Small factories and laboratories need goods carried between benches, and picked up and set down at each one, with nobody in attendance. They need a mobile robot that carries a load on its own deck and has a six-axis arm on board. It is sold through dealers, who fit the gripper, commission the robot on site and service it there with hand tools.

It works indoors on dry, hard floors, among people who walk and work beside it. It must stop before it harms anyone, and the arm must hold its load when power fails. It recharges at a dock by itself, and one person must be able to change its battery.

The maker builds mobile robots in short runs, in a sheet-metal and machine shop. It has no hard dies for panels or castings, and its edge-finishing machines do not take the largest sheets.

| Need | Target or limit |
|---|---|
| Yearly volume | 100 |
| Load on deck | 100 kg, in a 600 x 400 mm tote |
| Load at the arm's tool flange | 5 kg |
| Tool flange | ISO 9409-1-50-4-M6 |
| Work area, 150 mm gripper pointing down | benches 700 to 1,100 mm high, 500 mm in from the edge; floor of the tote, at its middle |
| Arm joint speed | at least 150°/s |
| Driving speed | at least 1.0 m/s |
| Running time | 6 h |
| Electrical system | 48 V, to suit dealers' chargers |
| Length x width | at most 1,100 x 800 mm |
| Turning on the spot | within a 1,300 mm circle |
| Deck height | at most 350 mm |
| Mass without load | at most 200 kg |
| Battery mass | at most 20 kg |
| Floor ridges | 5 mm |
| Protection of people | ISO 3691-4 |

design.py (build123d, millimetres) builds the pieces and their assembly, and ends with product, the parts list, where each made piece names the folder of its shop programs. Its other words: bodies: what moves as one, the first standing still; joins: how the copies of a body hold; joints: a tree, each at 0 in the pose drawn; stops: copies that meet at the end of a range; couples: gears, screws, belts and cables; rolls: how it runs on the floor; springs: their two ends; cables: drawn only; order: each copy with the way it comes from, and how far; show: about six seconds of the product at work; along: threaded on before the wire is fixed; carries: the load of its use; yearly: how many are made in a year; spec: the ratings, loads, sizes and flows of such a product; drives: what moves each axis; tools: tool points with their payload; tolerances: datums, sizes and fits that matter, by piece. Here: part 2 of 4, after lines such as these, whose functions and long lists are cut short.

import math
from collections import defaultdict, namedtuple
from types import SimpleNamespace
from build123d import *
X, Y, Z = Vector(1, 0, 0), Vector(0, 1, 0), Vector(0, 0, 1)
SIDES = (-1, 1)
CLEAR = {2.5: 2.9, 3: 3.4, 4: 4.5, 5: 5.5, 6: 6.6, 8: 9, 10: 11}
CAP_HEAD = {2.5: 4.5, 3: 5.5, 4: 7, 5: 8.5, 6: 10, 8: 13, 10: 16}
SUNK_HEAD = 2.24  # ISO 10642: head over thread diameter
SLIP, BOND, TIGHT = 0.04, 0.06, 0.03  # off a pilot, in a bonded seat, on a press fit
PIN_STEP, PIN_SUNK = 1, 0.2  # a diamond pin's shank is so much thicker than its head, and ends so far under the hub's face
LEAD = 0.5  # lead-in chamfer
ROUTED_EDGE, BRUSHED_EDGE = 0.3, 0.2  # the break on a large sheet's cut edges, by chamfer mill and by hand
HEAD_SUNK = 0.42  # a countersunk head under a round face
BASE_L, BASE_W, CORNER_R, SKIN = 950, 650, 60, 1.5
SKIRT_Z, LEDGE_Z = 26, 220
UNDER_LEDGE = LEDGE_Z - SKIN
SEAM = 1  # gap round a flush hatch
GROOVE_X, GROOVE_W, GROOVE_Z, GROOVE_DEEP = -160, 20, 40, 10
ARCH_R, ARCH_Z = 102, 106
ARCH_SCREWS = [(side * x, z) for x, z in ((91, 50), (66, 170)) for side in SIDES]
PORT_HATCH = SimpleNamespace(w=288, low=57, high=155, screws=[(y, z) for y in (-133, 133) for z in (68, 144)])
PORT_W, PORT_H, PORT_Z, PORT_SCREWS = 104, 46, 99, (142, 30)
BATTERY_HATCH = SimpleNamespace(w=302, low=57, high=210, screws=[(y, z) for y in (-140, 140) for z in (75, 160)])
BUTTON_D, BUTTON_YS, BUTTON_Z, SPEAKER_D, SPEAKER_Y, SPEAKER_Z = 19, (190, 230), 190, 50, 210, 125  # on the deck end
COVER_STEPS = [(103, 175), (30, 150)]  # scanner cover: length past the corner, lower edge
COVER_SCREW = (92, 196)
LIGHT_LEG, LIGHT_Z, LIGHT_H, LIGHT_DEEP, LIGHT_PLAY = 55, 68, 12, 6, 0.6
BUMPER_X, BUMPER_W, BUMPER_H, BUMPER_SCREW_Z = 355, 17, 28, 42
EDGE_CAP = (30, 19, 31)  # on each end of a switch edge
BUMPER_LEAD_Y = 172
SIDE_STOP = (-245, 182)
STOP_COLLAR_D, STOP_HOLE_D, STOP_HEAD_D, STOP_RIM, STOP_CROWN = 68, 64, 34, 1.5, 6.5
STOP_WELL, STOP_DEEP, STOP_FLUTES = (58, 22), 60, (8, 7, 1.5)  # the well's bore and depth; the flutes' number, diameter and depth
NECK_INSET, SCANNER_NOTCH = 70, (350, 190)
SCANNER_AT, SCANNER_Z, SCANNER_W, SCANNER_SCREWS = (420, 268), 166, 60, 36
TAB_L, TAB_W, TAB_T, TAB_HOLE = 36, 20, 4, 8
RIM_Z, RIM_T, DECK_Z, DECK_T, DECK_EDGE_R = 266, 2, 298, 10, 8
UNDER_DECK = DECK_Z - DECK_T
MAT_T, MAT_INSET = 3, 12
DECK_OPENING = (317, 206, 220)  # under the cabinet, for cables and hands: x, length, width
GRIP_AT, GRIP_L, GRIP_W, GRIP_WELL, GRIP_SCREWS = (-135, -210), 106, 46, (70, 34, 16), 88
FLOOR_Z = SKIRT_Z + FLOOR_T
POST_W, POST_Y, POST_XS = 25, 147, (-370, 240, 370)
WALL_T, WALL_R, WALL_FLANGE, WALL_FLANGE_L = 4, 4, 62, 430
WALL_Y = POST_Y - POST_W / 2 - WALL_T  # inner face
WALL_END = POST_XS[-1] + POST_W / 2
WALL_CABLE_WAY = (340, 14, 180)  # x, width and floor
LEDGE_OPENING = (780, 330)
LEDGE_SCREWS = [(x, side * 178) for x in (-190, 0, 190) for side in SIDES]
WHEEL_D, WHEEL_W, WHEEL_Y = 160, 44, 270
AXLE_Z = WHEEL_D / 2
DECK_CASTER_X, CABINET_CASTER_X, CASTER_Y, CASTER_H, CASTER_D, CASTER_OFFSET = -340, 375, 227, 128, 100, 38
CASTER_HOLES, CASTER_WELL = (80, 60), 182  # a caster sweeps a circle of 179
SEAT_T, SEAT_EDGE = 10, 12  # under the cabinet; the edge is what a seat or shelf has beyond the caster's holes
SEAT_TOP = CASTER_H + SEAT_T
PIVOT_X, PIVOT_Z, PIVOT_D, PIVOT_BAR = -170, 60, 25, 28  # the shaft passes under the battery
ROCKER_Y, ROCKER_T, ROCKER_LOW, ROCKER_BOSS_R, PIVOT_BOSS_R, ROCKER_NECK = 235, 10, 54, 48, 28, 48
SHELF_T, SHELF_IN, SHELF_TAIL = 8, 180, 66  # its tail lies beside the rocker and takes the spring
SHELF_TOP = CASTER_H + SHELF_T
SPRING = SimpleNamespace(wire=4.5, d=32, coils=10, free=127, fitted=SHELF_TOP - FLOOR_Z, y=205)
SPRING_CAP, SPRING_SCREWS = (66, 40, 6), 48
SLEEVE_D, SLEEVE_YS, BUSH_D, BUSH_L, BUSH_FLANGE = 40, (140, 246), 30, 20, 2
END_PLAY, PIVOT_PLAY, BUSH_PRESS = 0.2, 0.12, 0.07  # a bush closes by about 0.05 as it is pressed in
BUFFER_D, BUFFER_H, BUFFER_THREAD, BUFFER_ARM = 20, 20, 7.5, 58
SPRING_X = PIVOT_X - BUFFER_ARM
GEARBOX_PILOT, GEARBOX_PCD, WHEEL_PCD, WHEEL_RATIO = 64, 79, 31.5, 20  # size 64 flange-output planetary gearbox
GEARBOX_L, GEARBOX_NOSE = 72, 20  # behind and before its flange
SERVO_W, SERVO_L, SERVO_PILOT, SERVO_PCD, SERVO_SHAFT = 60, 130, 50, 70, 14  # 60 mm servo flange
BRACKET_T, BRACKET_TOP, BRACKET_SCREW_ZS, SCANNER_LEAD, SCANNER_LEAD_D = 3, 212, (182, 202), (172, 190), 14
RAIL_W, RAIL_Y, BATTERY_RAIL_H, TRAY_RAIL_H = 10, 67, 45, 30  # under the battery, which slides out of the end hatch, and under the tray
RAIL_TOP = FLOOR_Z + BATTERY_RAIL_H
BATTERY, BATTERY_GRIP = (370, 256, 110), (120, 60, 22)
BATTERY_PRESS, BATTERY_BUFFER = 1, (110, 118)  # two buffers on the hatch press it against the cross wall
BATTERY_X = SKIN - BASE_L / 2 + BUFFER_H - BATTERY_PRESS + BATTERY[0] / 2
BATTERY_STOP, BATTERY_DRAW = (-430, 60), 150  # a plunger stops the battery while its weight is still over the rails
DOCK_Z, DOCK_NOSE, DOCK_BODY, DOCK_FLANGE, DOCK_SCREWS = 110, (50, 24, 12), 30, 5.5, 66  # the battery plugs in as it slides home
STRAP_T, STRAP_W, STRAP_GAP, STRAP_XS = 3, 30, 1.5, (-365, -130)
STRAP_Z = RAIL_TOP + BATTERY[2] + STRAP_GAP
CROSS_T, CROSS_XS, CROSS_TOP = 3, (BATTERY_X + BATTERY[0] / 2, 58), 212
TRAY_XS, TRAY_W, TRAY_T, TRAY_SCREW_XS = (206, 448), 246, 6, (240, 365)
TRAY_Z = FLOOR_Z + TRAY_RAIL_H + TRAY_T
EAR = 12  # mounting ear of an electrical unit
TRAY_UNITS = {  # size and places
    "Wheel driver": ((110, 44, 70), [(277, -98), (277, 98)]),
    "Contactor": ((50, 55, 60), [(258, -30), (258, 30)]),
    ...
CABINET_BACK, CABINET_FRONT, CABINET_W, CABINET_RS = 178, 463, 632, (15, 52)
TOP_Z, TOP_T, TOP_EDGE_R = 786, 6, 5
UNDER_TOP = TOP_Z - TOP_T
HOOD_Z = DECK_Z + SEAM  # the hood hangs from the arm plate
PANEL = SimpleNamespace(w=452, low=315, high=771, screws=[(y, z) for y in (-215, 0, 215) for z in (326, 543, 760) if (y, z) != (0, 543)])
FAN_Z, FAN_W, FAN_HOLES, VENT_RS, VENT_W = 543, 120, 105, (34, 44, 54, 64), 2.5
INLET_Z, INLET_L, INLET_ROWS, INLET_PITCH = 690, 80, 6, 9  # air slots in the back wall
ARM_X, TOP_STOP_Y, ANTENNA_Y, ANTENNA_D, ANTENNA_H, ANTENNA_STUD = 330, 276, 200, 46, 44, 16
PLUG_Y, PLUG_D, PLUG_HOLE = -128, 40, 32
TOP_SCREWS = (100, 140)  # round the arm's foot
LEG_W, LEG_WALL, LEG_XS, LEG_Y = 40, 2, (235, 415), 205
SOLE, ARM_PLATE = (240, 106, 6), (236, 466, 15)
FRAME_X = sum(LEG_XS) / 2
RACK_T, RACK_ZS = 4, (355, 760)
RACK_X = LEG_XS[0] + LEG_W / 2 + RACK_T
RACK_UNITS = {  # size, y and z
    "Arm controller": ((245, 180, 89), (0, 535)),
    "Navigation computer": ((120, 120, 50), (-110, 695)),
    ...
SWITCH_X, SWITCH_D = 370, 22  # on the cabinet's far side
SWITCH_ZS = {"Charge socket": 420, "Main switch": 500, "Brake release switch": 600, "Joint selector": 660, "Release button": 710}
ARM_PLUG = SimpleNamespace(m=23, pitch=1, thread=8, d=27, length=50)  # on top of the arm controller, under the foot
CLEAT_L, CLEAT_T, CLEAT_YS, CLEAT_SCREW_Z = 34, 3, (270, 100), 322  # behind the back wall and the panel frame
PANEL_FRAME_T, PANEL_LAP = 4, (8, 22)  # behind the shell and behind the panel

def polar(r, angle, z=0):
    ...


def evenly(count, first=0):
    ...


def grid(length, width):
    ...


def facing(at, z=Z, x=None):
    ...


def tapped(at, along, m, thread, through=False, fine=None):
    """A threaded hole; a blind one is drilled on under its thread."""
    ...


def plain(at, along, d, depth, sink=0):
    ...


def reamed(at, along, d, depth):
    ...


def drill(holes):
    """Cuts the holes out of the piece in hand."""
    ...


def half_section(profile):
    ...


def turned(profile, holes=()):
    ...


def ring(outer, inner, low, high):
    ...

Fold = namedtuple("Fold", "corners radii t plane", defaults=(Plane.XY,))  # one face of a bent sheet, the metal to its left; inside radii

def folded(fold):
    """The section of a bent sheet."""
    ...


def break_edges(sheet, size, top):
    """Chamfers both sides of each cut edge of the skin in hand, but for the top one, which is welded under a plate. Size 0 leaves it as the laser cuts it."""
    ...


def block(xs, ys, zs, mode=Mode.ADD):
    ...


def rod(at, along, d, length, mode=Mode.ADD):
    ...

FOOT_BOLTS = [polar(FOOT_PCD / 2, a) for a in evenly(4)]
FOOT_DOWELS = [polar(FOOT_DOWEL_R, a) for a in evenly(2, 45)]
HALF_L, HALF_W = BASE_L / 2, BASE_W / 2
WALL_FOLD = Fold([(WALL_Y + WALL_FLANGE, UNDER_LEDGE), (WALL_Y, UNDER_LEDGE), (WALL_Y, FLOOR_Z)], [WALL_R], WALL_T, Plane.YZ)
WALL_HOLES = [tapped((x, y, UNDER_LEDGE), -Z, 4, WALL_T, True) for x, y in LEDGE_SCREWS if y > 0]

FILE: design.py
def make_frame_wall():
    """A side of the central bay, with a flange for the body shell, an arch for the wheel servo, and a way for the scanner's cable."""
    with BuildPart() as piece:
        extrude(folded(WALL_FOLD), amount=WALL_END, both=True)
        for side in SIDES:
            block((side * WALL_FLANGE_L / 2, side * BASE_L), (0, BASE_W), (UNDER_LEDGE - WALL_T - WALL_R - 3, LEDGE_Z), Mode.SUBTRACT)
        with BuildSketch(Plane.XZ):
            with Locations((0, FLOOR_Z)):
                RectangleRounded(SERVO_W + 30, 2 * (AXLE_Z + SERVO_W - FLOOR_Z), 15)
            with Locations([(side * PIVOT_X, PIVOT_Z) for side in SIDES]):
                Circle(PIVOT_BAR / 2 + 0.1)
            with Locations([(side * WALL_CABLE_WAY[0], WALL_CABLE_WAY[2]) for side in SIDES]):
                RectangleRounded(WALL_CABLE_WAY[1], LEDGE_Z, 5, align=(Align.CENTER, Align.MIN))
        extrude(amount=-POST_Y, mode=Mode.SUBTRACT)
        drill(WALL_HOLES)
    return piece.part


CROSS_HOLES = [tapped((side * DOCK_SCREWS / 2, DOCK_Z, CROSS_T), -Z, 4, CROSS_T, True) for side in SIDES]


def make_cross_wall():
    with BuildPart() as piece:
        with BuildSketch():
            with Locations((0, (FLOOR_Z + CROSS_TOP) / 2)):
                Rectangle(2 * WALL_Y, CROSS_TOP - FLOOR_Z)
            with Locations((0, 165)):
                RectangleRounded(2 * WALL_Y - 36, 56, 10, mode=Mode.SUBTRACT)
            with Locations((0, DOCK_Z)):
                RectangleRounded(DOCK_NOSE[0] + 1, DOCK_NOSE[1] + 1, 2, mode=Mode.SUBTRACT)
        extrude(amount=CROSS_T)
        drill(CROSS_HOLES)
    return piece.part


def post_holes(scanner=False):
    return [tapped((0, 0, UNDER_DECK), -Z, 10, 22)] + [tapped((POST_W / 2, 0, z), -X, 5, 11) for z in BRACKET_SCREW_ZS if scanner]


def post(low, scanner=False):
    with BuildPart() as piece:
        with BuildSketch(Plane.XY.offset(low)):
            Rectangle(POST_W, POST_W)
        extrude(amount=UNDER_DECK - low)
        drill(post_holes(scanner))
    return piece.part


def make_cabinet_post():
    return post(FLOOR_Z)


def make_deck_post():
    """It ends over the caster, which swings round under it."""
    return post(SEAT_TOP)


def make_scanner_post():
    return post(SEAT_TOP, True)


def caster_holes(x, t):
    return [tapped((x + u, CASTER_Y + v, CASTER_H + t), -Z, 8, t, True) for u, v in grid(*CASTER_HOLES)]


CASTER_PAD = [size / 2 + SEAT_EDGE for size in CASTER_HOLES]  # from the caster's axis
SEAT_HOLES = caster_holes(CABINET_CASTER_X, SEAT_T)


def make_caster_seat():
    """Welded to the frame wall and to both posts under the cabinet, so that the arm's weight goes straight into the caster."""
    back, wall, front, outer = POST_XS[1] + POST_W / 2, WALL_Y + WALL_T, CABINET_CASTER_X + CASTER_PAD[0], CASTER_Y + CASTER_PAD[1]
    with BuildPart() as piece:
        with BuildSketch(Plane.XY.offset(CASTER_H)) as plan:
            Polygon((back, wall), (front, wall), (front, outer), (CABINET_CASTER_X - CASTER_PAD[0], outer), (back, wall + POST_W), align=None)
            fillet(plan.vertices().group_by(Axis.X)[-1], 8)
        extrude(amount=SEAT_T)
        drill(SEAT_HOLES)
    return piece.part


PIVOT_SHOULDER, PIVOT_END = SLEEVE_YS[0] - BUSH_FLANGE - END_PLAY, SLEEVE_YS[1] + BUSH_FLANGE + END_PLAY
PIVOT_PROFILE = [(0, -PIVOT_END), (PIVOT_D - PIVOT_PLAY, -PIVOT_END, 1), (PIVOT_D - PIVOT_PLAY, -PIVOT_SHOULDER), (PIVOT_BAR, -PIVOT_SHOULDER),
                 (PIVOT_BAR, PIVOT_SHOULDER),
                 (PIVOT_D - PIVOT_PLAY, PIVOT_SHOULDER), (PIVOT_D - PIVOT_PLAY, PIVOT_END, 1), (0, PIVOT_END)]
PIVOT_HOLES = [tapped(Z * side * PIVOT_END, Z * -side, 10, 20) for side in SIDES]
SLEEVE_L = SLEEVE_YS[1] - SLEEVE_YS[0]
BUSH_PROFILE = [(PIVOT_D, -BUSH_FLANGE, LEAD), (SLEEVE_D - 2, -BUSH_FLANGE), (SLEEVE_D - 2, 0), (BUSH_D + BUSH_PRESS, 0), (BUSH_D + BUSH_PRESS, BUSH_L, LEAD),
                (PIVOT_D, BUSH_L, LEAD)]


def sleeve_profile(stock=0):
    """stock: left a side in the bore, which is finished after welding."""
    bore, lead = BUSH_D - 2 * stock, LEAD + stock
    return [(bore, 0, lead), (SLEEVE_D, 0, LEAD), (SLEEVE_D, SLEEVE_L, LEAD), (bore, SLEEVE_L, lead)]


def make_pivot_shaft():
    return turned(PIVOT_PROFILE, PIVOT_HOLES)


def make_rocker_sleeve():
    return turned(sleeve_profile())


def make_rocker_bush():
    return turned(BUSH_PROFILE)


ROCKER_HOLES = [tapped(Vector(0, AXLE_Z, ROCKER_T) + polar(GEARBOX_PCD / 2, a), -Z, 4, ROCKER_T, True) for a in evenly(8, 22.5)]
ROCKER_JIG_HOLES = [(PIVOT_X / 2, AXLE_Z + 5), (SPRING_X, CASTER_H - 15)]


def make_rocker_arm():
    """Carries the wheel drive at one end and a caster's shelf at the other. It lies in line with the caster, so that a sill bends it the strong way."""
    heel, tip, knee, crown = DECK_CASTER_X + CASTER_PAD[0], DECK_CASTER_X - CASTER_HOLES[0] / 2, SPRING_X - 15, SHELF_TOP + ROCKER_NECK
    with BuildPart() as piece:
        with BuildSketch() as side:
            Polygon((0, ROCKER_LOW), (0, AXLE_Z + 40), (PIVOT_X + 20, AXLE_Z + 40), (knee - 15, crown), (heel - 15, crown), (tip, SHELF_TOP + 8), (tip, SHELF_TOP),
                    (heel, SHELF_TOP), (heel, CASTER_H), (knee, AXLE_Z), (knee, ROCKER_LOW), align=None)
            fillet(side.vertices().filter_by_position(Axis.X, knee - 20, PIVOT_X + 30).filter_by_position(Axis.Y, AXLE_Z, crown), 30)
            with Locations((0, AXLE_Z)):
                Circle(ROCKER_BOSS_R)
                Circle(GEARBOX_PILOT / 2, mode=Mode.SUBTRACT)
            with Locations((PIVOT_X, PIVOT_Z)):
                Circle(PIVOT_BOSS_R)
                Circle(SLEEVE_D / 2 + 0.1, mode=Mode.SUBTRACT)
            with Locations(ROCKER_JIG_HOLES):
                Circle(CLEAR[8] / 2, mode=Mode.SUBTRACT)
        extrude(amount=ROCKER_T)
        drill(ROCKER_HOLES)
    return piece.part


SPRING_BOLTS = [SPRING_X + side * SPRING_SCREWS / 2 for side in SIDES]
SHELF_HOLES = caster_holes(DECK_CASTER_X, SHELF_T) + [tapped((x, SPRING.y, SHELF_TOP), -Z, 6, SHELF_T, True) for x in SPRING_BOLTS]


def make_caster_shelf():
    """Welded under the rocker's tip and along its side. The spring drops in through the hole in its tail."""
    (tip, heel), end = (DECK_CASTER_X + side * CASTER_PAD[0] for side in SIDES), SPRING_X + SHELF_TAIL / 2
    flank, outer = ROCKER_Y - ROCKER_T / 2, CASTER_Y + CASTER_PAD[1]
    with BuildPart() as piece:
        with BuildSketch(Plane.XY.offset(CASTER_H)) as plan:
            Polygon((tip, SHELF_IN), (end, SHELF_IN), (end, flank), (heel, flank), (heel, outer), (tip, outer), align=None)
            fillet(plan.vertices().group_by(Axis.X)[0], 8)
            with Locations((SPRING_X, SPRING.y)):
                Circle(SPRING.d / 2 + 0.5, mode=Mode.SUBTRACT)
        extrude(amount=SHELF_T)
        drill(SHELF_HOLES)
    return piece.part


def make_rocker_spring():
    return ring(SPRING.d, SPRING.d - 2 * SPRING.wire, 0, SPRING.fitted)


def make_spring_cap():
    """Its two long screws take up the spring's preload."""
    with BuildPart() as piece:
        with BuildSketch():
            RectangleRounded(*SPRING_CAP[:2], 6)
            with GridLocations(SPRING_SCREWS, 0, 2, 1):
                Circle(CLEAR[6] / 2, mode=Mode.SUBTRACT)
        extrude(amount=SPRING_CAP[2])
    return piece.part


BRACKET_FOLD = Fold([(WALL_END, BRACKET_TOP), (WALL_END, SCANNER_Z - BRACKET_T), (SCANNER_AT[0] + SCANNER_W / 2, SCANNER_Z - BRACKET_T)], [3], BRACKET_T,
                    Plane.XZ.offset(-POST_Y + POST_W / 2))


def make_scanner_bracket():
    with BuildPart() as piece:
        extrude(folded(BRACKET_FOLD), amount=SCANNER_AT[1] + SCANNER_W / 2 - POST_Y + POST_W / 2, dir=Y)
        drill([plain((WALL_END, POST_Y, z), X, CLEAR[5], BRACKET_T) for z in BRACKET_SCREW_ZS] + [plain((WALL_END, *SCANNER_LEAD), X, SCANNER_LEAD_D, BRACKET_T)]
              + [plain((SCANNER_AT[0] + x, SCANNER_AT[1] + y, SCANNER_Z), -Z, CLEAR[4], BRACKET_T) for x, y in grid(SCANNER_SCREWS, SCANNER_SCREWS)])
    return piece.part


BATTERY_RAIL_XS = (CROSS_XS[0] - BATTERY[0] - 10, PIVOT_X - PIVOT_BAR / 2 - 2)
TRAY_RAIL_HOLES = [tapped((x, 0, TRAY_RAIL_H / 2), -Z, 5, 9) for x in TRAY_SCREW_XS]


def rail(ends, height, holes=()):
    with BuildPart() as piece:
        with BuildSketch(Plane.YZ.offset(ends[0])):
            Rectangle(RAIL_W, height)
        extrude(amount=ends[1] - ends[0])
        if holes:
            drill(holes)
    return piece.part


def make_battery_rail():
    return rail(BATTERY_RAIL_XS, BATTERY_RAIL_H)


def make_tray_rail():
    return rail(TRAY_XS, TRAY_RAIL_H, TRAY_RAIL_HOLES)


def make_battery_strap():
    """Ties the frame walls together, and keeps the battery on its rails."""
    with BuildPart() as piece:
        with BuildSketch():
            Rectangle(STRAP_W, 2 * WALL_Y)
        extrude(amount=STRAP_T)
    return piece.part


HOOP_Y = BATTERY[1] / 2 + STRAP_GAP + STRAP_T
HOOP_FOLD = Fold([(HOOP_Y, FLOOR_Z), (HOOP_Y, STRAP_Z + STRAP_T), (-HOOP_Y, STRAP_Z + STRAP_T), (-HOOP_Y, FLOOR_Z)], [STRAP_T] * 2, STRAP_T, Plane.YZ)
PLUNGER_M, PLUNGER_PITCH, PLUNGER_LIFT = 8, 0.75, 5
HOOP_HOLES = [tapped((0, BATTERY_STOP[1], STRAP_Z + STRAP_T), -Z, PLUNGER_M, STRAP_T, True, PLUNGER_PITCH)]


def make_battery_hoop():
    """Just inside the hatch: it keeps the drawn battery level, and carries its stop."""
    with BuildPart() as piece:
        extrude(folded(HOOP_FOLD), amount=STRAP_W / 2, both=True)
        drill(HOOP_HOLES)
    return piece.part


def ear_spots(size):
    """Two screws across the corners; four on a wide unit."""
    spots = grid(size[0] + EAR, size[1] / 2)
    return spots if size[1] > 150 else spots[::3]


TRAY_SCREWS = [(x, side * RAIL_Y) for x in TRAY_SCREW_XS for side in SIDES]
TRAY_HOLES = [tapped((x + u, y + v, TRAY_Z), -Z, 4, TRAY_T, True) for size, spots in TRAY_UNITS.values() for x, y in spots for u, v in ear_spots(size)]


def make_electronics_tray():
    """A heat spreader for the power units, screwed down on its rails; they are reached through the cabinet and the port hatch."""
    with BuildPart() as piece:
        with BuildSketch(Plane.XY.offset(TRAY_Z)):
            with Locations((TRAY_XS[0], 0)):
                RectangleRounded(TRAY_XS[1] - TRAY_XS[0], TRAY_W, 6, align=(Align.MIN, Align.CENTER))
            with Locations(TRAY_SCREWS):
                Circle(CLEAR[5] / 2, mode=Mode.SUBTRACT)
        extrude(amount=-TRAY_T)
        drill(TRAY_HOLES)
    return piece.part


# ---- Base: body shell. Both skirts are drawn round the +x end; the deck-end one is turned half round.

CORNER_X, CORNER_Y = HALF_L - CORNER_R, HALF_W - CORNER_R
BUMPER_SCREWS = [(Vector(HALF_L, y, BUMPER_SCREW_Z), X) for y in (-230, -80, 80, 230)] + [(Vector(BUMPER_X + 30, side * HALF_W, BUMPER_SCREW_Z), Y * side)
        for side in SIDES]


def end_fold(x, t, inset=0, z=0):
    """A U round the +x end, open at x."""
    far, side = HALF_L - inset, HALF_W - inset
    return Fold([(x, -side), (far, -side), (far, side), (x, side)], [CORNER_R - inset - t] * 2, t, Plane.XY.offset(z))


def corner_fold(leg, t, inset=0, z=0):
    far, side = HALF_L - inset, HALF_W - inset
    return Fold([(far, CORNER_Y - leg), (far, side), (CORNER_X - leg, side)], [CORNER_R - inset - t], t, Plane.XY.offset(z))


CABINET_SKIRT_FOLD = end_fold(GROOVE_X - GROOVE_W / 2, SKIN, z=SKIRT_Z)
DECK_SKIRT_FOLD = end_fold(-GROOVE_X + GROOVE_W / 2, SKIN, z=SKIRT_Z)


def skirt(fold, hatch):
    """What both skirts have: a hatch and the scanner cover's notch."""
    with BuildPart() as piece:
        extrude(folded(fold), amount=UNDER_LEDGE - SKIRT_Z)
        block((CORNER_X, BASE_L), (-hatch.w / 2 - SEAM, hatch.w / 2 + SEAM), (hatch.low - SEAM, hatch.high + SEAM), Mode.SUBTRACT)
        for leg, z in COVER_STEPS:
            block((CORNER_X - leg - SEAM, BASE_L), (CORNER_Y - leg - SEAM, BASE_W), (z - SEAM, LEDGE_Z), Mode.SUBTRACT)
    return piece.part


def finish_skirt(sheet, edge):
    """Breaks the open edges of the skirt in hand, and cuts what its fittings cover: two light slots and the switch edge's holes."""
    break_edges(sheet, edge, UNDER_LEDGE)
    for side in SIDES:
        block((CORNER_X - LIGHT_LEG - LIGHT_PLAY, BASE_L), (side * (CORNER_Y - LIGHT_LEG - LIGHT_PLAY), side * BASE_W),
              (LIGHT_Z, LIGHT_Z + LIGHT_H + LIGHT_PLAY), Mode.SUBTRACT)
    drill([plain(at, -way, CLEAR[4], SKIN) for at, way in BUMPER_SCREWS] + [plain((HALF_L, BUMPER_LEAD_Y, BUMPER_SCREW_Z), -X, 8, SKIN)])


def arch(r):
    with BuildSketch(Plane.XZ) as outline:
        with Locations((0, ARCH_Z)):
            Circle(r)
            Rectangle(2 * r, ARCH_Z - SKIRT_Z, align=(Align.CENTER, Align.MAX))
        Rectangle(BASE_L, 2 * SKIRT_Z, mode=Mode.SUBTRACT)
    return outline.sketch


def make_cabinet_end_skirt(edge=BRUSHED_EDGE):
    with BuildPart() as piece:
        add(skirt(CABINET_SKIRT_FOLD, PORT_HATCH))
        extrude(arch(ARCH_R + SEAM), amount=BASE_W, both=True, mode=Mode.SUBTRACT)
        block((-BASE_L, GROOVE_X + GROOVE_W / 2), (-BASE_W, BASE_W), (GROOVE_Z, LEDGE_Z), Mode.SUBTRACT)
        finish_skirt(piece, edge)
    return piece.part


def make_deck_end_skirt(edge=BRUSHED_EDGE):
    with BuildPart() as piece:
        add(skirt(DECK_SKIRT_FOLD, BATTERY_HATCH))
        with BuildSketch(Plane.YZ.offset(CORNER_X)):
            with Locations((-SPEAKER_Y, SPEAKER_Z)):
                with GridLocations(0, 6, 1, 5):
                    SlotOverall(30, 3)
        extrude(amount=BASE_L, mode=Mode.SUBTRACT)
        finish_skirt(piece, edge)
        rod((-SIDE_STOP[0], -BASE_W, SIDE_STOP[1]), Y, STOP_HOLE_D + 0.5, 2 * BASE_W, Mode.SUBTRACT)
        for y in BUTTON_YS:
            rod((CORNER_X, -y, BUTTON_Z), X, BUTTON_D + 0.3, BASE_L, Mode.SUBTRACT)
    return piece.part


GROOVE_FOLD = Fold([(side * (GROOVE_W / 2 + SKIN), y) for side, y in ((-1, 0), (-1, -GROOVE_DEEP), (1, -GROOVE_DEEP), (1, 0))], [SKIN] * 2, SKIN,
                   Plane.XY.offset(FLOOR_Z + 2))


def make_groove_channel():
    with BuildPart() as piece:
        extrude(folded(GROOVE_FOLD), amount=UNDER_LEDGE - FLOOR_Z - 2)
    return piece.part


def make_slot_ledge():
    with BuildPart() as piece:
        with BuildSketch(Plane.XY.offset(UNDER_LEDGE)):
            RectangleRounded(BASE_L, BASE_W, CORNER_R)
            RectangleRounded(*LEDGE_OPENING, 6, mode=Mode.SUBTRACT)
            with Locations([(side * HALF_L, side * HALF_W) for side in SIDES]):
                RectangleRounded(BASE_L - 2 * SCANNER_NOTCH[0], BASE_W - 2 * SCANNER_NOTCH[1], 10, mode=Mode.SUBTRACT)
            with Locations(LEDGE_SCREWS):
                Circle(CLEAR[5] / 2, mode=Mode.SUBTRACT)
        extrude(amount=SKIN)
    return piece.part


NECK_FOLD = Fold([(-SCANNER_NOTCH[0] + 10, NECK_INSET - HALF_W), (HALF_L - NECK_INSET, NECK_INSET - HALF_W), (HALF_L - NECK_INSET, SCANNER_NOTCH[1] - 10)],
                 [SKIN], SKIN, Plane.XY.offset(LEDGE_Z))


def make_slot_wall():
    with BuildPart() as piece:
        extrude(folded(NECK_FOLD), amount=UNDER_DECK - LEDGE_Z - 1)
    return piece.part


TAB_HOLES = [tapped((0, 0, 0), -Z, 4, TAB_T, True)]


def make_hatch_tab():
    """A nut plate, welded behind the edge of an opening."""
    with BuildPart() as piece:
        with BuildSketch():
            with Locations((TAB_L / 2 - TAB_HOLE, 0)):
                RectangleRounded(TAB_L, TAB_W, 3)
        extrude(amount=-TAB_T)
        drill(TAB_HOLES)
    return piece.part


def hatch_outline(hatch):
    with BuildSketch() as outline:
        with Locations((0, (hatch.low + hatch.high) / 2)):
            RectangleRounded(hatch.w, hatch.high - hatch.low, 2)
        with Locations(hatch.screws):
            Circle(CLEAR[4] / 2, mode=Mode.SUBTRACT)
    return outline.sketch


def make_port_hatch():
    with BuildPart() as piece:
        with BuildSketch():
            add(hatch_outline(PORT_HATCH))
            with Locations((0, PORT_Z)):
                RectangleRounded(PORT_W + 1, PORT_H + 1, 2, mode=Mode.SUBTRACT)
                with GridLocations(*PORT_SCREWS, 2, 2):
                    Circle(CLEAR[4] / 2, mode=Mode.SUBTRACT)
        extrude(amount=-SKIN)
    return piece.part


BATTERY_BUFFERS = [(side * BATTERY_BUFFER[0], BATTERY_BUFFER[1]) for side in SIDES]


def make_battery_hatch():
    with BuildPart() as piece:
        with BuildSketch():
            add(hatch_outline(BATTERY_HATCH))
            with Locations(BATTERY_BUFFERS):
                Circle(CLEAR[6] / 2, mode=Mode.SUBTRACT)
        extrude(amount=-SKIN)
    return piece.part


def make_wheel_hatch():
    with BuildPart() as piece:
        extrude(arch(ARCH_R), amount=SKIN, dir=Y)
        drill([plain((x, 0, z), Y, CLEAR[4], SKIN) for x, z in ARCH_SCREWS])
    return piece.part


COVER_FOLD = corner_fold(COVER_STEPS[0][0], SKIN, z=COVER_STEPS[1][1])
COVER_SCREWS = [(Vector(HALF_L, CORNER_Y - COVER_SCREW[0], COVER_SCREW[1]), X, -Y), (Vector(CORNER_X - COVER_SCREW[0], HALF_W, COVER_SCREW[1]), Y, -X)]


def make_scanner_cover():
    (_, step), (leg, low) = COVER_STEPS
    with BuildPart() as piece:
        extrude(folded(COVER_FOLD), amount=LEDGE_Z - 2 - low)
        block((0, CORNER_X - leg), (0, BASE_W), (0, step), Mode.SUBTRACT)
        block((0, BASE_L), (0, CORNER_Y - leg), (0, step), Mode.SUBTRACT)
        drill([plain(at, -way, CLEAR[4], SKIN) for at, way, _ in COVER_SCREWS])
    return piece.part


def about_corner(fold):
    return fold._replace(corners=[(x - CORNER_X, y - CORNER_Y) for x, y in fold.corners])


def make_light_lens():
    with BuildPart() as piece:
        extrude(folded(about_corner(corner_fold(LIGHT_LEG, LIGHT_DEEP, -1))), amount=LIGHT_H)
    return piece.part


# ---- Deck

RIM_FOLD = end_fold(0, RIM_T, z=RIM_Z)
# The cleats' upright faces, and the way that each one's foot points
CLEATS = [(x, side * y, way) for x, y, way in zip((CABINET_BACK + SKIN, CABINET_FRONT - SKIN - PANEL_FRAME_T), CLEAT_YS, (1, -1)) for side in SIDES]
CLEAT_BOLT = CLEAT_L - 10
DECK_BOLTS = [(x, side * POST_Y) for x in POST_XS for side in SIDES]
DECK_HOLES = [*(plain((x, y, DECK_Z), -Z, CLEAR[10], DECK_T, SUNK_HEAD * 10 * (x < CABINET_BACK)) for x, y in DECK_BOLTS),
              *(tapped((GRIP_AT[0] + side * GRIP_SCREWS / 2, GRIP_AT[1], DECK_Z), -Z, 4, DECK_T, True) for side in SIDES),
              *(tapped((x + way * CLEAT_BOLT, y, DECK_Z), -Z, 5, DECK_T, True) for x, y, way in CLEATS)]


def make_deck_plate():
    with BuildPart() as piece:
        with BuildSketch(Plane.XY.offset(UNDER_DECK)):
            RectangleRounded(BASE_L, BASE_W, CORNER_R)
        extrude(amount=DECK_T)
        fillet(piece.edges().group_by(Axis.Z)[-1], DECK_EDGE_R)
        with BuildSketch(Plane.XY.offset(UNDER_DECK)):
            with Locations(GRIP_AT):
                RectangleRounded(GRIP_WELL[0] + 1, GRIP_WELL[1] + 1, 6)
            with Locations((DECK_OPENING[0], 0)):
                RectangleRounded(*DECK_OPENING[1:], 15)
        extrude(amount=DECK_T, mode=Mode.SUBTRACT)
        drill(DECK_HOLES)
    return piece.part


def make_deck_rim():
    with BuildPart() as piece:
        extrude(folded(RIM_FOLD), amount=UNDER_DECK - RIM_Z)
    return piece.part


def make_deck_mat():
    with BuildPart() as piece:
        with BuildSketch(Plane.XY.offset(DECK_Z)):
            RectangleRounded(BASE_L - 2 * MAT_INSET, BASE_W - 2 * MAT_INSET, CORNER_R - MAT_INSET)
            with Locations((CABINET_BACK - 1, 0)):
                Rectangle(BASE_L, BASE_W, align=(Align.MIN, Align.CENTER), mode=Mode.SUBTRACT)
            with Locations(GRIP_AT):
                RectangleRounded(GRIP_L + 1, GRIP_W + 1, 5.5, mode=Mode.SUBTRACT)
            with Locations(DECK_BOLTS[:2]):
                Circle(6, mode=Mode.SUBTRACT)
        extrude(amount=MAT_T)
    return piece.part


def make_deck_grip():
    """A sunk grip, flush with the mat, by which the robot is steered when its wheel brakes are released."""
    length, width, deep = GRIP_WELL
    with BuildPart() as piece:
        with BuildSketch():
            RectangleRounded(GRIP_L, GRIP_W, 5)
        extrude(amount=MAT_T)
        chamfer(piece.edges().group_by(Axis.Z)[-1], 1)
        with BuildSketch():
            RectangleRounded(length, width, 6)
        extrude(amount=-deep)
        with BuildSketch(Plane.XY.offset(2 - deep)):
            RectangleRounded(length - 4, width - 4, 4)
        extrude(amount=deep + MAT_T, mode=Mode.SUBTRACT)
        block((-length / 2 + 1, length / 2 - 1), (width / 2 - 11, width / 2), (0, MAT_T))
        drill([plain((side * GRIP_SCREWS / 2, 0, MAT_T), -Z, CLEAR[4], MAT_T, 9) for side in SIDES])
    return piece.part


# ---- Cabinet

CABINET_FOLD = Fold([(CABINET_BACK, -0.1), (CABINET_BACK, -CABINET_W / 2), (CABINET_FRONT, -CABINET_W / 2), (CABINET_FRONT, CABINET_W / 2),
                     (CABINET_BACK, CABINET_W / 2), (CABINET_BACK, 0.1)],
                    [CABINET_RS[k] - SKIN for k in (0, 1, 1, 0)], SKIN, Plane.XY.offset(HOOD_Z))


def make_cabinet_shell(edge=BRUSHED_EDGE):
    with BuildPart() as piece:
        extrude(folded(CABINET_FOLD), amount=UNDER_TOP - HOOD_Z)
        block((ARM_X, BASE_L), (-PANEL.w / 2 - SEAM, PANEL.w / 2 + SEAM), (PANEL.low - SEAM, PANEL.high + SEAM), Mode.SUBTRACT)
        with BuildSketch(Plane.YZ):
            with Locations((0, INLET_Z)):
                with GridLocations(2 * LEG_Y + LEG_W, INLET_PITCH, 2, INLET_ROWS):
                    SlotOverall(INLET_L, 3)
        extrude(amount=ARM_X, mode=Mode.SUBTRACT)
        break_edges(piece, edge, UNDER_TOP)
        for side in SIDES:
            rod((0, side * CLEAT_YS[0], CLEAT_SCREW_Z), X, CLEAR[4], ARM_X, Mode.SUBTRACT)
        for z, d in zip(SWITCH_ZS.values(), (SWITCH_D, SWITCH_D, BUTTON_D, BUTTON_D, BUTTON_D)):
            rod((SWITCH_X, 0, z), Y, d + 0.3, BASE_W, Mode.SUBTRACT)
    return piece.part


def make_cabinet_top():
    with BuildPart() as piece:
        with BuildSketch(Plane.XY.offset(UNDER_TOP)) as plan:
            with Locations(((CABINET_BACK + CABINET_FRONT) / 2, 0)):
                Rectangle(CABINET_FRONT - CABINET_BACK, CABINET_W)
            fillet(plan.vertices().group_by(Axis.X)[0], CABINET_RS[0])
            fillet(plan.vertices().group_by(Axis.X)[-1], CABINET_RS[1])
        extrude(amount=TOP_T)
        fillet(piece.edges().group_by(Axis.Z)[-1], TOP_EDGE_R)
        with BuildSketch(Plane.XY.offset(UNDER_TOP)):
            with Locations((ARM_X, 0)):
                for d, spots in TOP_OPENINGS:
                    with Locations(spots):
                        Circle(d / 2)
        extrude(amount=TOP_T, mode=Mode.SUBTRACT)
    return piece.part

TOP_OPENINGS = [(50, [Vector()]), (CLEAR[8], FOOT_BOLTS + FOOT_DOWELS), (PLUG_HOLE, [Y * PLUG_Y]), (ANTENNA_STUD + 0.5, [Y * side * ANTENNA_Y for side in SIDES]),
                (STOP_HOLE_D + 0.5, [Y * side * TOP_STOP_Y for side in SIDES]), (CLEAR[6], grid(*TOP_SCREWS))]


def make_service_panel():
    with BuildPart() as piece:
        with BuildSketch():
            add(hatch_outline(PANEL))
            for r in VENT_RS:
                for a in evenly(4):
                    SlotArc(Edge.make_three_point_arc(*(polar(r, a + turn) + Y * FAN_Z for turn in (-38, 0, 38))), VENT_W, mode=Mode.SUBTRACT)
            with Locations((0, FAN_Z)):
                with GridLocations(FAN_HOLES, FAN_HOLES, 2, 2):
                    Circle(CLEAR[4] / 2, mode=Mode.SUBTRACT)
        extrude(amount=-SKIN)
    return piece.part


PANEL_FRAME_HOLES = [*(tapped((u, v, 0), -Z, 4, PANEL_FRAME_T, True) for u, v in PANEL.screws),
                     *(plain((side * CLEAT_YS[1], CLEAT_SCREW_Z, 0), -Z, CLEAR[4], PANEL_FRAME_T, 9.4) for side in SIDES)]


def make_panel_frame():
    with BuildPart() as piece:
        with BuildSketch():
            with Locations((0, (PANEL.low + PANEL.high) / 2)):
                RectangleRounded(PANEL.w + 4 * PANEL_LAP[0], PANEL.high - PANEL.low + 2 * PANEL_LAP[0], 4)
                RectangleRounded(PANEL.w - 2 * PANEL_LAP[1], PANEL.high - PANEL.low - 2 * PANEL_LAP[1], 10, mode=Mode.SUBTRACT)
        extrude(amount=-PANEL_FRAME_T)
        drill(PANEL_FRAME_HOLES)
    return piece.part


CLEAT_FOLD = Fold([(-CLEAT_L, 0), (0, 0), (0, CLEAT_L)], [CLEAT_T], CLEAT_T, Plane.YZ)
CLEAT_HOLES = [tapped((0, 0, CLEAT_SCREW_Z - DECK_Z), -Y, 4, CLEAT_T, True)]


def make_shell_cleat():
    """Screwed to the deck before the hood is lowered; the hood's screws then go in from outside."""
    with BuildPart() as piece:
        extrude(folded(CLEAT_FOLD), amount=15, both=True)
        drill([plain((0, -CLEAT_BOLT, 0), Z, CLEAR[6], CLEAT_T), *CLEAT_HOLES])
    return piece.part


LEG_SPAN = (DECK_Z + SOLE[2], UNDER_TOP - ARM_PLATE[2])
SOLE_Y = LEG_Y + LEG_W / 2 + 8 - SOLE[1] / 2


def make_frame_leg():
    with BuildPart() as piece:
        with BuildSketch(Plane.XY.offset(LEG_SPAN[0])):
            RectangleRounded(LEG_W, LEG_W, 2 * LEG_WALL)
            RectangleRounded(LEG_W - 2 * LEG_WALL, LEG_W - 2 * LEG_WALL, LEG_WALL, mode=Mode.SUBTRACT)
        extrude(amount=LEG_SPAN[1] - LEG_SPAN[0])
    return piece.part


def make_frame_sole():
    with BuildPart() as piece:
        with BuildSketch():
            with Locations((FRAME_X, SOLE_Y)):
                RectangleRounded(SOLE[0], SOLE[1], 8)
            with Locations([(x, POST_Y) for x in POST_XS[1:]] + [(x, LEG_Y) for x in LEG_XS]):  # bolts, and vents for the legs
                Circle(CLEAR[10] / 2, mode=Mode.SUBTRACT)
        extrude(amount=SOLE[2])
    return piece.part


ARM_PLATE_HOLES = [*(tapped(at + Vector(ARM_X, 0, UNDER_TOP), -Z, 8, ARM_PLATE[2], True) for at in FOOT_BOLTS),
                   *(reamed(at + Vector(ARM_X, 0, UNDER_TOP), -Z, 8, 10) for at in FOOT_DOWELS),
                   *(tapped((ARM_X + x, y, UNDER_TOP), -Z, 6, ARM_PLATE[2], True) for x, y in grid(*TOP_SCREWS))]


def make_arm_plate():
    with BuildPart() as piece:
        with BuildSketch(Plane.XY.offset(UNDER_TOP)):
            with Locations((FRAME_X, 0)):
                RectangleRounded(ARM_PLATE[0], ARM_PLATE[1], 10)
                with GridLocations(0, ARM_PLATE[1], 1, 2):
                    RectangleRounded(LEG_XS[1] - LEG_XS[0] - LEG_W - 16, ARM_PLATE[1] - 190, 25, mode=Mode.SUBTRACT)
            with Locations((ARM_X, 0)):
                Circle(35, mode=Mode.SUBTRACT)
        extrude(amount=-ARM_PLATE[2])
        drill(ARM_PLATE_HOLES)
    return piece.part


RACK_HOLES = [tapped((y + u, z + v, 0), -Z, 4, RACK_T, True) for size, (y, z) in RACK_UNITS.values() for u, v in ear_spots(size)]


def make_controller_rack():
    """Carries the controllers, each before a window for air, and braces the frame's rear legs."""
    with BuildPart() as piece:
        with BuildSketch():
            with Locations((0, sum(RACK_ZS) / 2)):
                RectangleRounded(2 * LEG_Y + 10, RACK_ZS[1] - RACK_ZS[0], 5)
            for (length, width, _), at in RACK_UNITS.values():
                with Locations(at):
                    RectangleRounded(length - 24, width - 24, 10, mode=Mode.SUBTRACT)
        extrude(amount=-RACK_T)
        drill(RACK_HOLES)
    return piece.part


# ---- Bought parts of base and cabinet

GEARBOX_HOLES = [tapped(polar(SERVO_PCD / 2, a, -GEARBOX_L), Z, 5, 10) for a in evenly(4, 45)]
GEARBOX_OUTPUT_HOLES = [tapped(polar(WHEEL_PCD / 2, a, GEARBOX_NOSE), -Z, 5, 10) for a in evenly(6)]
WHEEL_WEB = 8


def make_gearbox_case():
    """z is the wheel's axis, with 0 at the mounting face."""
    with BuildPart() as piece:
        revolve(half_section([(0, -50), (70, -50), (70, -4), (86, -4), (86, 0), (GEARBOX_PILOT - SLIP, 0), (GEARBOX_PILOT - SLIP, 13, LEAD), (0, 13)]), Axis.Z)
        with BuildSketch(Plane.XY.offset(-GEARBOX_L)):
            RectangleRounded(SERVO_W, SERVO_W, 5)
        extrude(amount=GEARBOX_L - 50)
        revolve(half_section([(0, -GEARBOX_L), (SERVO_PILOT, -GEARBOX_L), (SERVO_PILOT, 4 - GEARBOX_L), (22, 4 - GEARBOX_L), (22, 5.9 - GEARBOX_L),
                              (28.1, 5.9 - GEARBOX_L), (28.1, -36), (56.1, -36), (56.1, 4), (40.1, 4), (40.1, 13), (0, 13)]),
                Axis.Z, mode=Mode.SUBTRACT)
        drill(GEARBOX_HOLES + [plain(polar(GEARBOX_PCD / 2, a), -Z, CLEAR[4], 4) for a in evenly(8, 22.5)])
    return piece.part


def make_gearbox_input():
    with BuildPart() as piece:
        revolve(half_section([(SERVO_SHAFT, 6 - GEARBOX_L), (28, 6 - GEARBOX_L), (28, -36), (12, -36), (12, -12), (0, -12), (0, -40), (SERVO_SHAFT, -40)]), Axis.Z)
        block((-2.5, 2.5), (0, SERVO_SHAFT / 2 + 2.3), (-GEARBOX_L, -40), Mode.SUBTRACT)  # keyway DIN 6885
    return piece.part


def make_gearbox_output():
    return turned([(12.2, -35.9), (56, -35.9), (56, 3.9), (40, 3.9), (40, GEARBOX_NOSE), (20, GEARBOX_NOSE), (20, GEARBOX_NOSE - 4), (0, GEARBOX_NOSE - 4),
                   (0, -11.8), (12.2, -11.8)], GEARBOX_OUTPUT_HOLES)


def make_wheel_servo():
    """z = 0 is the flange; the plugs stand on +y."""
    with BuildPart() as piece:
        with BuildSketch() as section:
            Rectangle(SERVO_W, SERVO_W)
            chamfer(section.vertices(), 18)
        extrude(amount=-SERVO_L)
        with BuildSketch():
            RectangleRounded(SERVO_W, SERVO_W, 5)
        extrude(amount=-8)
        rod((0, 0, 0), Z, SERVO_PILOT - SLIP, 3)
        for z in SERVO_PLUGS:
            block((-9, 9), (0, SERVO_W / 2 + 12), (z - 9, z + 9))
        revolve(half_section([(0, -100), (30.4, -100), (30.4, -15), (SERVO_SHAFT + 0.1, -15), (SERVO_SHAFT + 0.1, 3), (0, 3)]), Axis.Z, mode=Mode.SUBTRACT)
        drill([plain(polar(SERVO_PCD / 2, a), -Z, CLEAR[5], 8) for a in evenly(4, 45)])
    return piece.part


SERVO_PLUGS = (-56, -84, -112)  # motor and brake, encoder, safety encoder


def make_servo_rotor():
    with BuildPart() as piece:
        revolve(half_section([(0, -99.8), (30, -99.8), (30, -15.2), (SERVO_SHAFT, -15.2), (SERVO_SHAFT, 30, LEAD), (0, 30)]), Axis.Z)
        block((-2.5, 2.5), (0, SERVO_SHAFT / 2 + 2), (8, 28))  # key 5 x 5 x 20
    return piece.part


def make_drive_wheel():
    """Polyurethane on a dished aluminium hub; z = 0 bears on the gearbox."""
    back = WHEEL_Y - WHEEL_W / 2 - (ROCKER_Y - ROCKER_T / 2 + GEARBOX_NOSE)
    front = back + WHEEL_W
    return turned([(0, -3), (20 - SLIP, -3, LEAD), (20 - SLIP, 0), (110, 0), (114, back), (WHEEL_D, back, 3), (WHEEL_D, front, 3), (122, front),
                   (112, WHEEL_WEB), (0, WHEEL_WEB)],
                  [plain(polar(WHEEL_PCD / 2, a, WHEEL_WEB), -Z, CLEAR[5], WHEEL_WEB) for a in evenly(6)])


def make_caster_plate():
    with BuildPart() as piece:
        with BuildSketch(Plane.XY.offset(CASTER_H)):
            RectangleRounded(CASTER_HOLES[0] + 20, CASTER_HOLES[1] + 20, 8)
            with GridLocations(*CASTER_HOLES, 2, 2):
                Circle(CLEAR[8] / 2, mode=Mode.SUBTRACT)
        extrude(amount=-4)
        revolve(half_section([(0, CASTER_H - 4), (56, CASTER_H - 4), (56, CASTER_H - 11), (14, CASTER_H - 11), (14, CASTER_H - 19.2), (22, CASTER_H - 19.2),
                              (22, CASTER_H - 22), (0, CASTER_H - 22)]), Axis.Z)
    return piece.part


def make_caster_fork():
    top, axle = CASTER_H - 11.1, CASTER_D / 2
    with BuildPart() as piece:
        with BuildSketch(Plane.XZ):
            Polygon((20, top), (-36, top), (-CASTER_OFFSET - 12, axle), (-CASTER_OFFSET - 6, axle - 10), (-CASTER_OFFSET + 8, axle - 10), (20, top - 14), align=None)
        extrude(amount=21, both=True)
        block((-CASTER_D, CASTER_D), (-17, 17), (0, top - 8), Mode.SUBTRACT)
        rod((0, 0, top), -Z, 14.1, 8, Mode.SUBTRACT)
        rod((-CASTER_OFFSET, -23, axle), Y, 10, 46)
    return piece.part


def make_caster_wheel():
    return turned([(10.1, -16.9), (20, -16.9), (20, -15), (CASTER_D, -15, 3), (CASTER_D, 15, 3), (20, 15), (20, 16.9), (10.1, 16.9)])


def make_rubber_buffer():
    return turned([(0, BUFFER_THREAD), (6, BUFFER_THREAD), (6, 0), (BUFFER_D, 0), (BUFFER_D, BUFFER_H), (0, BUFFER_H)])


def make_battery():
    """Its handle faces the hatch and its plug the cross wall; the stop's pin runs in a channel of its lid."""
    (length, width, height), (grip_w, grip_h, grip_deep), stop = BATTERY, BATTERY_GRIP, BATTERY_STOP[0] - BATTERY_X
    with BuildPart() as piece:
        with BuildSketch():
            RectangleRounded(length, width, 8)
        extrude(amount=height)
        chamfer(piece.edges().filter_by(Plane.XY), 2)
        block((stop - 6, stop + BATTERY_DRAW), (BATTERY_STOP[1] - 5, BATTERY_STOP[1] + 5), (height - 5, height), Mode.SUBTRACT)
        with BuildSketch(Plane.YZ.offset(length / 2)):
            with Locations((0, DOCK_Z - RAIL_TOP)):
                RectangleRounded(DOCK_NOSE[0] + 0.4, DOCK_NOSE[1] + 0.4, 2)
        extrude(amount=-DOCK_NOSE[2] - 1, mode=Mode.SUBTRACT)
        with BuildSketch(Plane.YZ.offset(-length / 2)):
            with Locations((0, height / 2)):
                RectangleRounded(grip_w - 12, grip_h, 8)
        extrude(amount=grip_deep, mode=Mode.SUBTRACT)
        with BuildSketch(Plane.XY.offset(height / 2 - 8)):
            with Locations((-length / 2, 0)):
                RectangleRounded(32, grip_w + 8, 8)
                with Locations((10, 0)):
                    Rectangle(36, grip_w - 12, mode=Mode.SUBTRACT)
        extrude(amount=16)
    return piece.part


def make_battery_socket():
    """z = 0 bears on the cross wall, through which the nose reaches the battery."""
    with BuildPart() as piece:
        with BuildSketch():
            RectangleRounded(*DOCK_NOSE[:2], 2)
        extrude(amount=-CROSS_T - DOCK_NOSE[2])
        chamfer(piece.edges().group_by(Axis.Z)[0], 1.8)
        with BuildSketch():
            RectangleRounded(DOCK_NOSE[0], DOCK_NOSE[1] + 6, 2)
        extrude(amount=DOCK_BODY)
        with BuildSketch():
            RectangleRounded(DOCK_SCREWS + 12, DOCK_NOSE[1] + 6, 3)
            with GridLocations(DOCK_SCREWS, 0, 2, 1):
                Circle(CLEAR[4] / 2, mode=Mode.SUBTRACT)
        extrude(amount=DOCK_FLANGE)
    return piece.part


def make_battery_stop():
    """The body of an indexing plunger; its spring is left out"""
    return turned([(5.1, -STRAP_T), (PLUNGER_M, -STRAP_T), (PLUNGER_M, 0), (14, 0), (14, 12), (5.1, 12), (5.1, 4 + PLUNGER_LIFT), (9, 4 + PLUNGER_LIFT), (9, 2), (5.1, 2)])


def make_battery_stop_pin():
    """Lifting its knob frees the battery."""
    low = -STRAP_T - PLUNGER_LIFT
    return turned([(0, low), (5, low, LEAD), (5, 2), (8.8, 2), (8.8, 4), (5, 4), (5, 12.2), (14, 12.2), (14, 15), (21, 18), (21, 23, 2), (0, 23)])


def make_unit(size):
    """An electrical unit in a finned case with two mounting ears."""
    length, width, height = size
    with BuildPart() as piece:
        with BuildSketch():
            RectangleRounded(length + 2 * EAR, width, 3)
            with Locations(ear_spots(size)):
                Circle(CLEAR[4] / 2, mode=Mode.SUBTRACT)
        extrude(amount=2)
        with BuildSketch():
            RectangleRounded(length, width, 3)
        extrude(amount=height)
        with BuildSketch(Plane.XY.offset(8)):
            with GridLocations(10, width, int(length / 10) - 2, 2):
                Rectangle(4, 3)
        extrude(amount=height - 16, mode=Mode.SUBTRACT)
    return piece.part


def make_arm_controller():
    """The socket for the arm's plug stands on its upper side."""
    size = RACK_UNITS["Arm controller"][0]
    with BuildPart() as piece:
        add(make_unit(size))
        rod(ARM_SOCKET - Y * 4, Y, ARM_PLUG.m, ARM_PLUG.thread + 4)
    return piece.part


ARM_SOCKET = Vector(0, RACK_UNITS["Arm controller"][0][1] / 2, ARM_X - RACK_X)


def make_arm_plug():
    """It passes the holes in arm plate and cabinet top, so that the arm comes off with its lead."""
    p = ARM_PLUG
    return turned([(p.m, 0, LEAD), (p.d, 0, LEAD), (p.d, 18, LEAD), (p.d - 4, 18), (p.d - 4, p.length - 12), (14, p.length), (0, p.length), (0, p.thread), (p.m, p.thread)])


SCANNER_HOLES = [tapped((x, y, 0), Z, 4, 8) for x, y in grid(SCANNER_SCREWS, SCANNER_SCREWS)]
SCANNER_BODY = LEDGE_Z + 4 - SCANNER_Z


def make_scanner_body():
    with BuildPart() as piece:
        with BuildSketch():
            RectangleRounded(SCANNER_W, SCANNER_W, 8)
        extrude(amount=SCANNER_BODY)
        drill(SCANNER_HOLES)
    return piece.part


def make_scanner_window():
    top = RIM_Z - 3 - SCANNER_Z
    return turned([(0, SCANNER_BODY), (50, SCANNER_BODY), (57, top - 6), (57, top, 2), (0, top)])


BUMPER_HOLES = [tapped(at, way, 4, 8) for at, way in BUMPER_SCREWS]


def make_switch_edge():
    """The sensing rubber pulls out of its carrier rail; both are one solid here"""
    with BuildPart() as piece:
        extrude(folded(end_fold(BUMPER_X, BUMPER_W, -BUMPER_W, SKIRT_Z)), amount=BUMPER_H)
        outer = lambda edge: edge.center().X > HALF_L + 1 or abs(edge.center().Y) > HALF_W + BUMPER_W - 1 or (edge.geom_type == GeomType.CIRCLE and edge.radius > CORNER_R + 1)
        fillet([e for level in (0, -1) for e in piece.edges().group_by(Axis.Z)[level] if outer(e)], 8)
        drill(BUMPER_HOLES)
    return piece.part


def make_edge_cap():
    """Shuts an end of the switch edge; y = 0 lies on the skirt."""
    length, width, height = EDGE_CAP
    with BuildPart() as piece:
        block((-length / 2, length / 2), (0, width), (0, height))
        fillet(piece.faces().sort_by(Axis.Y)[-1].edges(), 3)
    return piece.part


def make_led_strip():
    with BuildPart() as piece:
        extrude(folded(about_corner(corner_fold(LIGHT_LEG, 3, LIGHT_DEEP - 1, 1))), amount=LIGHT_H - 2)
    return piece.part


PORT_HOLES = [tapped((x, y, 0), -Z, 4, 8) for x, y in grid(*PORT_SCREWS)]
PORT_DEEP, CONTACT_Y = 22, 8


def make_charging_block():
    with BuildPart() as piece:
        with BuildSketch():
            RectangleRounded(PORT_SCREWS[0] + 16, PORT_H + 10, 4)
        extrude(amount=-PORT_DEEP)
        with BuildSketch():
            RectangleRounded(PORT_W, PORT_H, 2)
        extrude(amount=SKIN + 1)
        with BuildSketch(Plane.XY.offset(-8)):
            RectangleRounded(PORT_W - 12, PORT_H - 10, 2)
        extrude(amount=12, mode=Mode.SUBTRACT)
        drill(PORT_HOLES + [plain((0, side * CONTACT_Y, 0), -Z, 5, PORT_DEEP) for side in SIDES])
    return piece.part


def make_charging_contact():
    with BuildPart() as piece:
        with BuildSketch():
            RectangleRounded(60, 8, 2)
        extrude(amount=2)
        rod((0, 0, 0), -Z, 5.05, PORT_DEEP - 8)
    return piece.part


def make_stop_collar():
    """The sunk guard and contact block of a 22 mm stop button; z = 0 is the panel's face."""
    bore, deep = STOP_WELL
    return turned([(0, -STOP_DEEP), (32, -STOP_DEEP), (32, -deep - 2), (STOP_HOLE_D, -deep - 2), (STOP_HOLE_D, 0), (STOP_COLLAR_D, 0), (STOP_COLLAR_D, STOP_RIM, 0.7),
                   (bore, STOP_RIM), (bore, -deep), (0, -deep)])


def make_stop_head():
    """It latches 4 lower, and is twisted free by its flutes."""
    count, d, deep = STOP_FLUTES
    with BuildPart() as piece:
        revolve(half_section([(0, -STOP_WELL[1]), (22, -STOP_WELL[1]), (22, -9), (STOP_HEAD_D, -9), (STOP_HEAD_D, STOP_CROWN - 3), (STOP_HEAD_D - 8, STOP_CROWN - 1),
                              (0, STOP_CROWN)]), Axis.Z)
        with BuildSketch():
            with PolarLocations((STOP_HEAD_D + d) / 2 - deep, count):
                Circle(d / 2)
        extrude(amount=STOP_WELL[1], both=True, mode=Mode.SUBTRACT)
    return piece.part


def make_lock_nut(thread, across, t):
    with BuildPart() as piece:
        with BuildSketch():
            RegularPolygon(across / 2, 6 if thread < 30 else 12, major_radius=False)
            Circle(thread / 2, mode=Mode.SUBTRACT)
        extrude(amount=t)
    return piece.part


def make_push_button():
    return turned([(0, -30), (BUTTON_D - 3, -30), (BUTTON_D - 3, -14), (BUTTON_D, -14), (BUTTON_D, 0), (BUTTON_D + 3, 0), (BUTTON_D + 3, 2, LEAD), (14, 2),
                   (14, 1.2), (0, 1.2)])


def make_key_switch():
    with BuildPart() as piece:
        add(make_push_button())
        block((-4, 4), (-1, 1), (-8, 2), Mode.SUBTRACT)  # for the key
    return piece.part


def make_release_button():
    """A shroud keeps a leaning body off it."""
    with BuildPart() as piece:
        add(make_push_button())
        add(ring(BUTTON_D + 7, BUTTON_D + 1, 0, 10))
    return piece.part


def make_main_switch():
    """Put through from inside; z = 0 is the panel's face."""
    with BuildPart() as piece:
        revolve(half_section([(0, -45), (48, -45, 2), (48, -SKIN), (SWITCH_D, -SKIN), (SWITCH_D, 7, LEAD), (0, 7)]), Axis.Z)
        block((-2.5, 2.5), (-9, 9), (7, 20))
    return piece.part


def make_charge_socket():
    return turned([(0, -36), (SWITCH_D - 3, -36), (SWITCH_D - 3, -14), (SWITCH_D, -14), (SWITCH_D, 0), (SWITCH_D + 6, 0), (SWITCH_D + 6, 3, LEAD), (17, 3),
                   (17, -8), (0, -8)])


def make_speaker():
    return turned([(0, -18), (26, -18), (26, -10), (SPEAKER_D, -3), (SPEAKER_D, 0), (SPEAKER_D - 8, 0), (14, -6), (0, -6)])


def make_antenna():
    with BuildPart() as piece:
        rod((0, 0, 0), Z, ANTENNA_D, ANTENNA_H)
        fillet(piece.edges().group_by(Axis.Z)[-1], 17)
        rod((0, 0, 0), -Z, ANTENNA_STUD, 16)
    return piece.part


def grommet(hole, t, flange, bore):
    """Rubber, with a lip that snaps through a hole in a plate of thickness t."""
    return turned([(bore, -t - 2), (hole - 1, -t - 2), (hole + 1.6, -t - 0.4), (hole + 1.6, -t), (hole, -t), (hole, 0), (flange, 0), (flange, 2, 1), (bore, 2)])


def make_blanking_plug():
    return grommet(PLUG_HOLE, TOP_T, PLUG_D, 0)


def make_scanner_grommet():
    return grommet(SCANNER_LEAD_D, BRACKET_T, SCANNER_LEAD_D + 5, SCANNER_LEAD_D - 5)


FAN_T, GUARD_WIRE = 25, 1.6
# The fan's screws form their own threads in its plain holes
FAN_THREADS = [tapped((x, y, z), way, 4, 8) for z, way in ((0, -Z), (-FAN_T, Z)) for x, y in grid(FAN_HOLES, FAN_HOLES)]


def make_fan():
    with BuildPart() as piece:
        with BuildSketch():
            RectangleRounded(FAN_W, FAN_W, 6)
            Circle(FAN_W / 2 - 3, mode=Mode.SUBTRACT)
            Circle(21)
            with PolarLocations(39, 7):
                Rectangle(42, 2, rotation=15)
        extrude(amount=-FAN_T)
        drill(FAN_THREADS)
    return piece.part


def make_fan_guard():
    with BuildPart() as piece:
        with BuildSketch():
            for r in range(58, 5, -8):
                Circle(r + GUARD_WIRE / 2)
                Circle(r - GUARD_WIRE / 2, mode=Mode.SUBTRACT)
            for angle in (45, 135):
                Rectangle(FAN_HOLES * math.sqrt(2), 2 * GUARD_WIRE, rotation=angle)
            with GridLocations(FAN_HOLES, FAN_HOLES, 2, 2):
                Circle(4.5)
                Circle(CLEAR[4] / 2, mode=Mode.SUBTRACT)
        extrude(amount=GUARD_WIRE)
    return piece.part


def make_standoff(length):
    """M3, male-female, hexagonal."""
    with BuildPart() as piece:
        with BuildSketch():
            RegularPolygon(2.5, 6, major_radius=False)
        extrude(amount=length)
        rod((0, 0, 0), -Z, 3, 6)
        rod((0, 0, length), -Z, 3, min(length - 1, 7), Mode.SUBTRACT)
    return piece.part


def make_dowel(d, length):
    return turned([(0, 0), (d, 0, d / 10), (d, length, d / 10), (0, length)])


def make_diamond_pin(d):
    """Its u6 shank is shut in under the gear's face. Its g6 head bears on two lands only, along y: it clocks a hub and leaves the centring to the pilot."""
    shank, head, shoulder, land, slope = d + PIN_STEP + TIGHT, d - 0.01, d - PIN_SUNK, d / 5, math.tan(math.radians(30))
    waist = land / 2 + head / 2 * slope
    tip = waist / slope
    with BuildPart() as piece:
        revolve(half_section([(0, 0), (shank, 0, d / 10), (shank, shoulder), (head, shoulder), (head, 2 * d, d / 10), (0, 2 * d)]), Axis.Z)
        with BuildSketch(Plane.XY.offset(shoulder)):
            Circle(d)
            Polygon((waist, 0), (0, tip), (-waist, 0), (0, -tip), align=None, mode=Mode.SUBTRACT)
        extrude(amount=d + PIN_SUNK, mode=Mode.SUBTRACT)
    return piece.part


def make_screw(standard, m, length):
    """The origin is the middle of the face that bears on the work; a countersunk screw's is its top."""
    if standard == "ISO4762":
        top, head = m, [(m, 0), (CAP_HEAD[m], 0), (CAP_HEAD[m], m, m / 10)]
    elif standard == "ISO7380":
        d = 10.5 if m == 6 else 1.9 * m
        top, head = 0.55 * m, [(m, 0), (d, 0), (d, 0.1 * m), (0.8 * d, 0.35 * m), (0.45 * d, 0.55 * m)]
    else:
        top, head = 0, [(m, -(SUNK_HEAD - 1) * m / 2), (SUNK_HEAD * m, 0)]
    with BuildPart() as piece:
        revolve(half_section([(0, -length), (m, -length, m / 10), *head, (0, top)]), Axis.Z)
        with BuildSketch(Plane.XY.offset(top)):
            RegularPolygon(m * (0.4 if standard == "ISO4762" else 0.31), 6, major_radius=False)
        extrude(amount=-0.45 * m, mode=Mode.SUBTRACT)
    return piece.part


# ---- Where each copy stands, what carries it, and how it goes in. All screws go in with medium-strength threadlocker.

places, bodies, joins, joints, couples, drives, stops, screws = defaultdict(list), defaultdict(list, chassis=[]), [], [], [], [], [], {}
SCREW_NAMES = {"ISO4762": "Cap screw", "ISO7380": "Button screw", "ISO10642": "Countersunk screw"}
HALF_TURN = Rot(0, 0, 180)


def put(piece, place=Location(), body="chassis"):
    places[piece].append(place)
    bodies[body].append(f"{piece}-{len(places[piece])}")
    return bodies[body][-1]


def put_screws(standard, m, length, seats, body="chassis"):
    """One screw on each seat, whose z points out of the work."""
    name = f"{SCREW_NAMES[standard]} M{m}x{length}"
    screws[name] = (standard, m, length)
    return [put(name, seat, body) for seat in seats]


def way_of(place, way=Z):
    return Vector(way).transform(Plane(place).reverse_transform, True)


def spot(place, at=(0, 0, 0)):
    return (place * Pos(at)).position


def step(copies, way=None, travel=40):
    copies = [copies] if isinstance(copies, str) else copies
    return {"put": copies} if way is None else {"put": copies, "from": way, "travel": travel}


def group(name, steps, way, travel):
    return [{"group": name, "steps": steps}, step("@" + name, way, travel)]


def join(how, copy, *others):
    joins.extend([copy, other, how] for other in others)


def hinge(name, on, moves, at, axis, **more):
    joints.append({"name": name, "type": "hinge", "on": on, "moves": moves, "at": at, "axis": axis, **more})


def radial_screws(place, holes, m, length, body):
    seats = [place * facing(h.at + h.along * HEAD_SUNK, -h.along) for h in holes]
    return [step(copy, way_of(seat), length + 5) for copy, seat in zip(put_screws("ISO10642", m, length, seats, body), seats)]
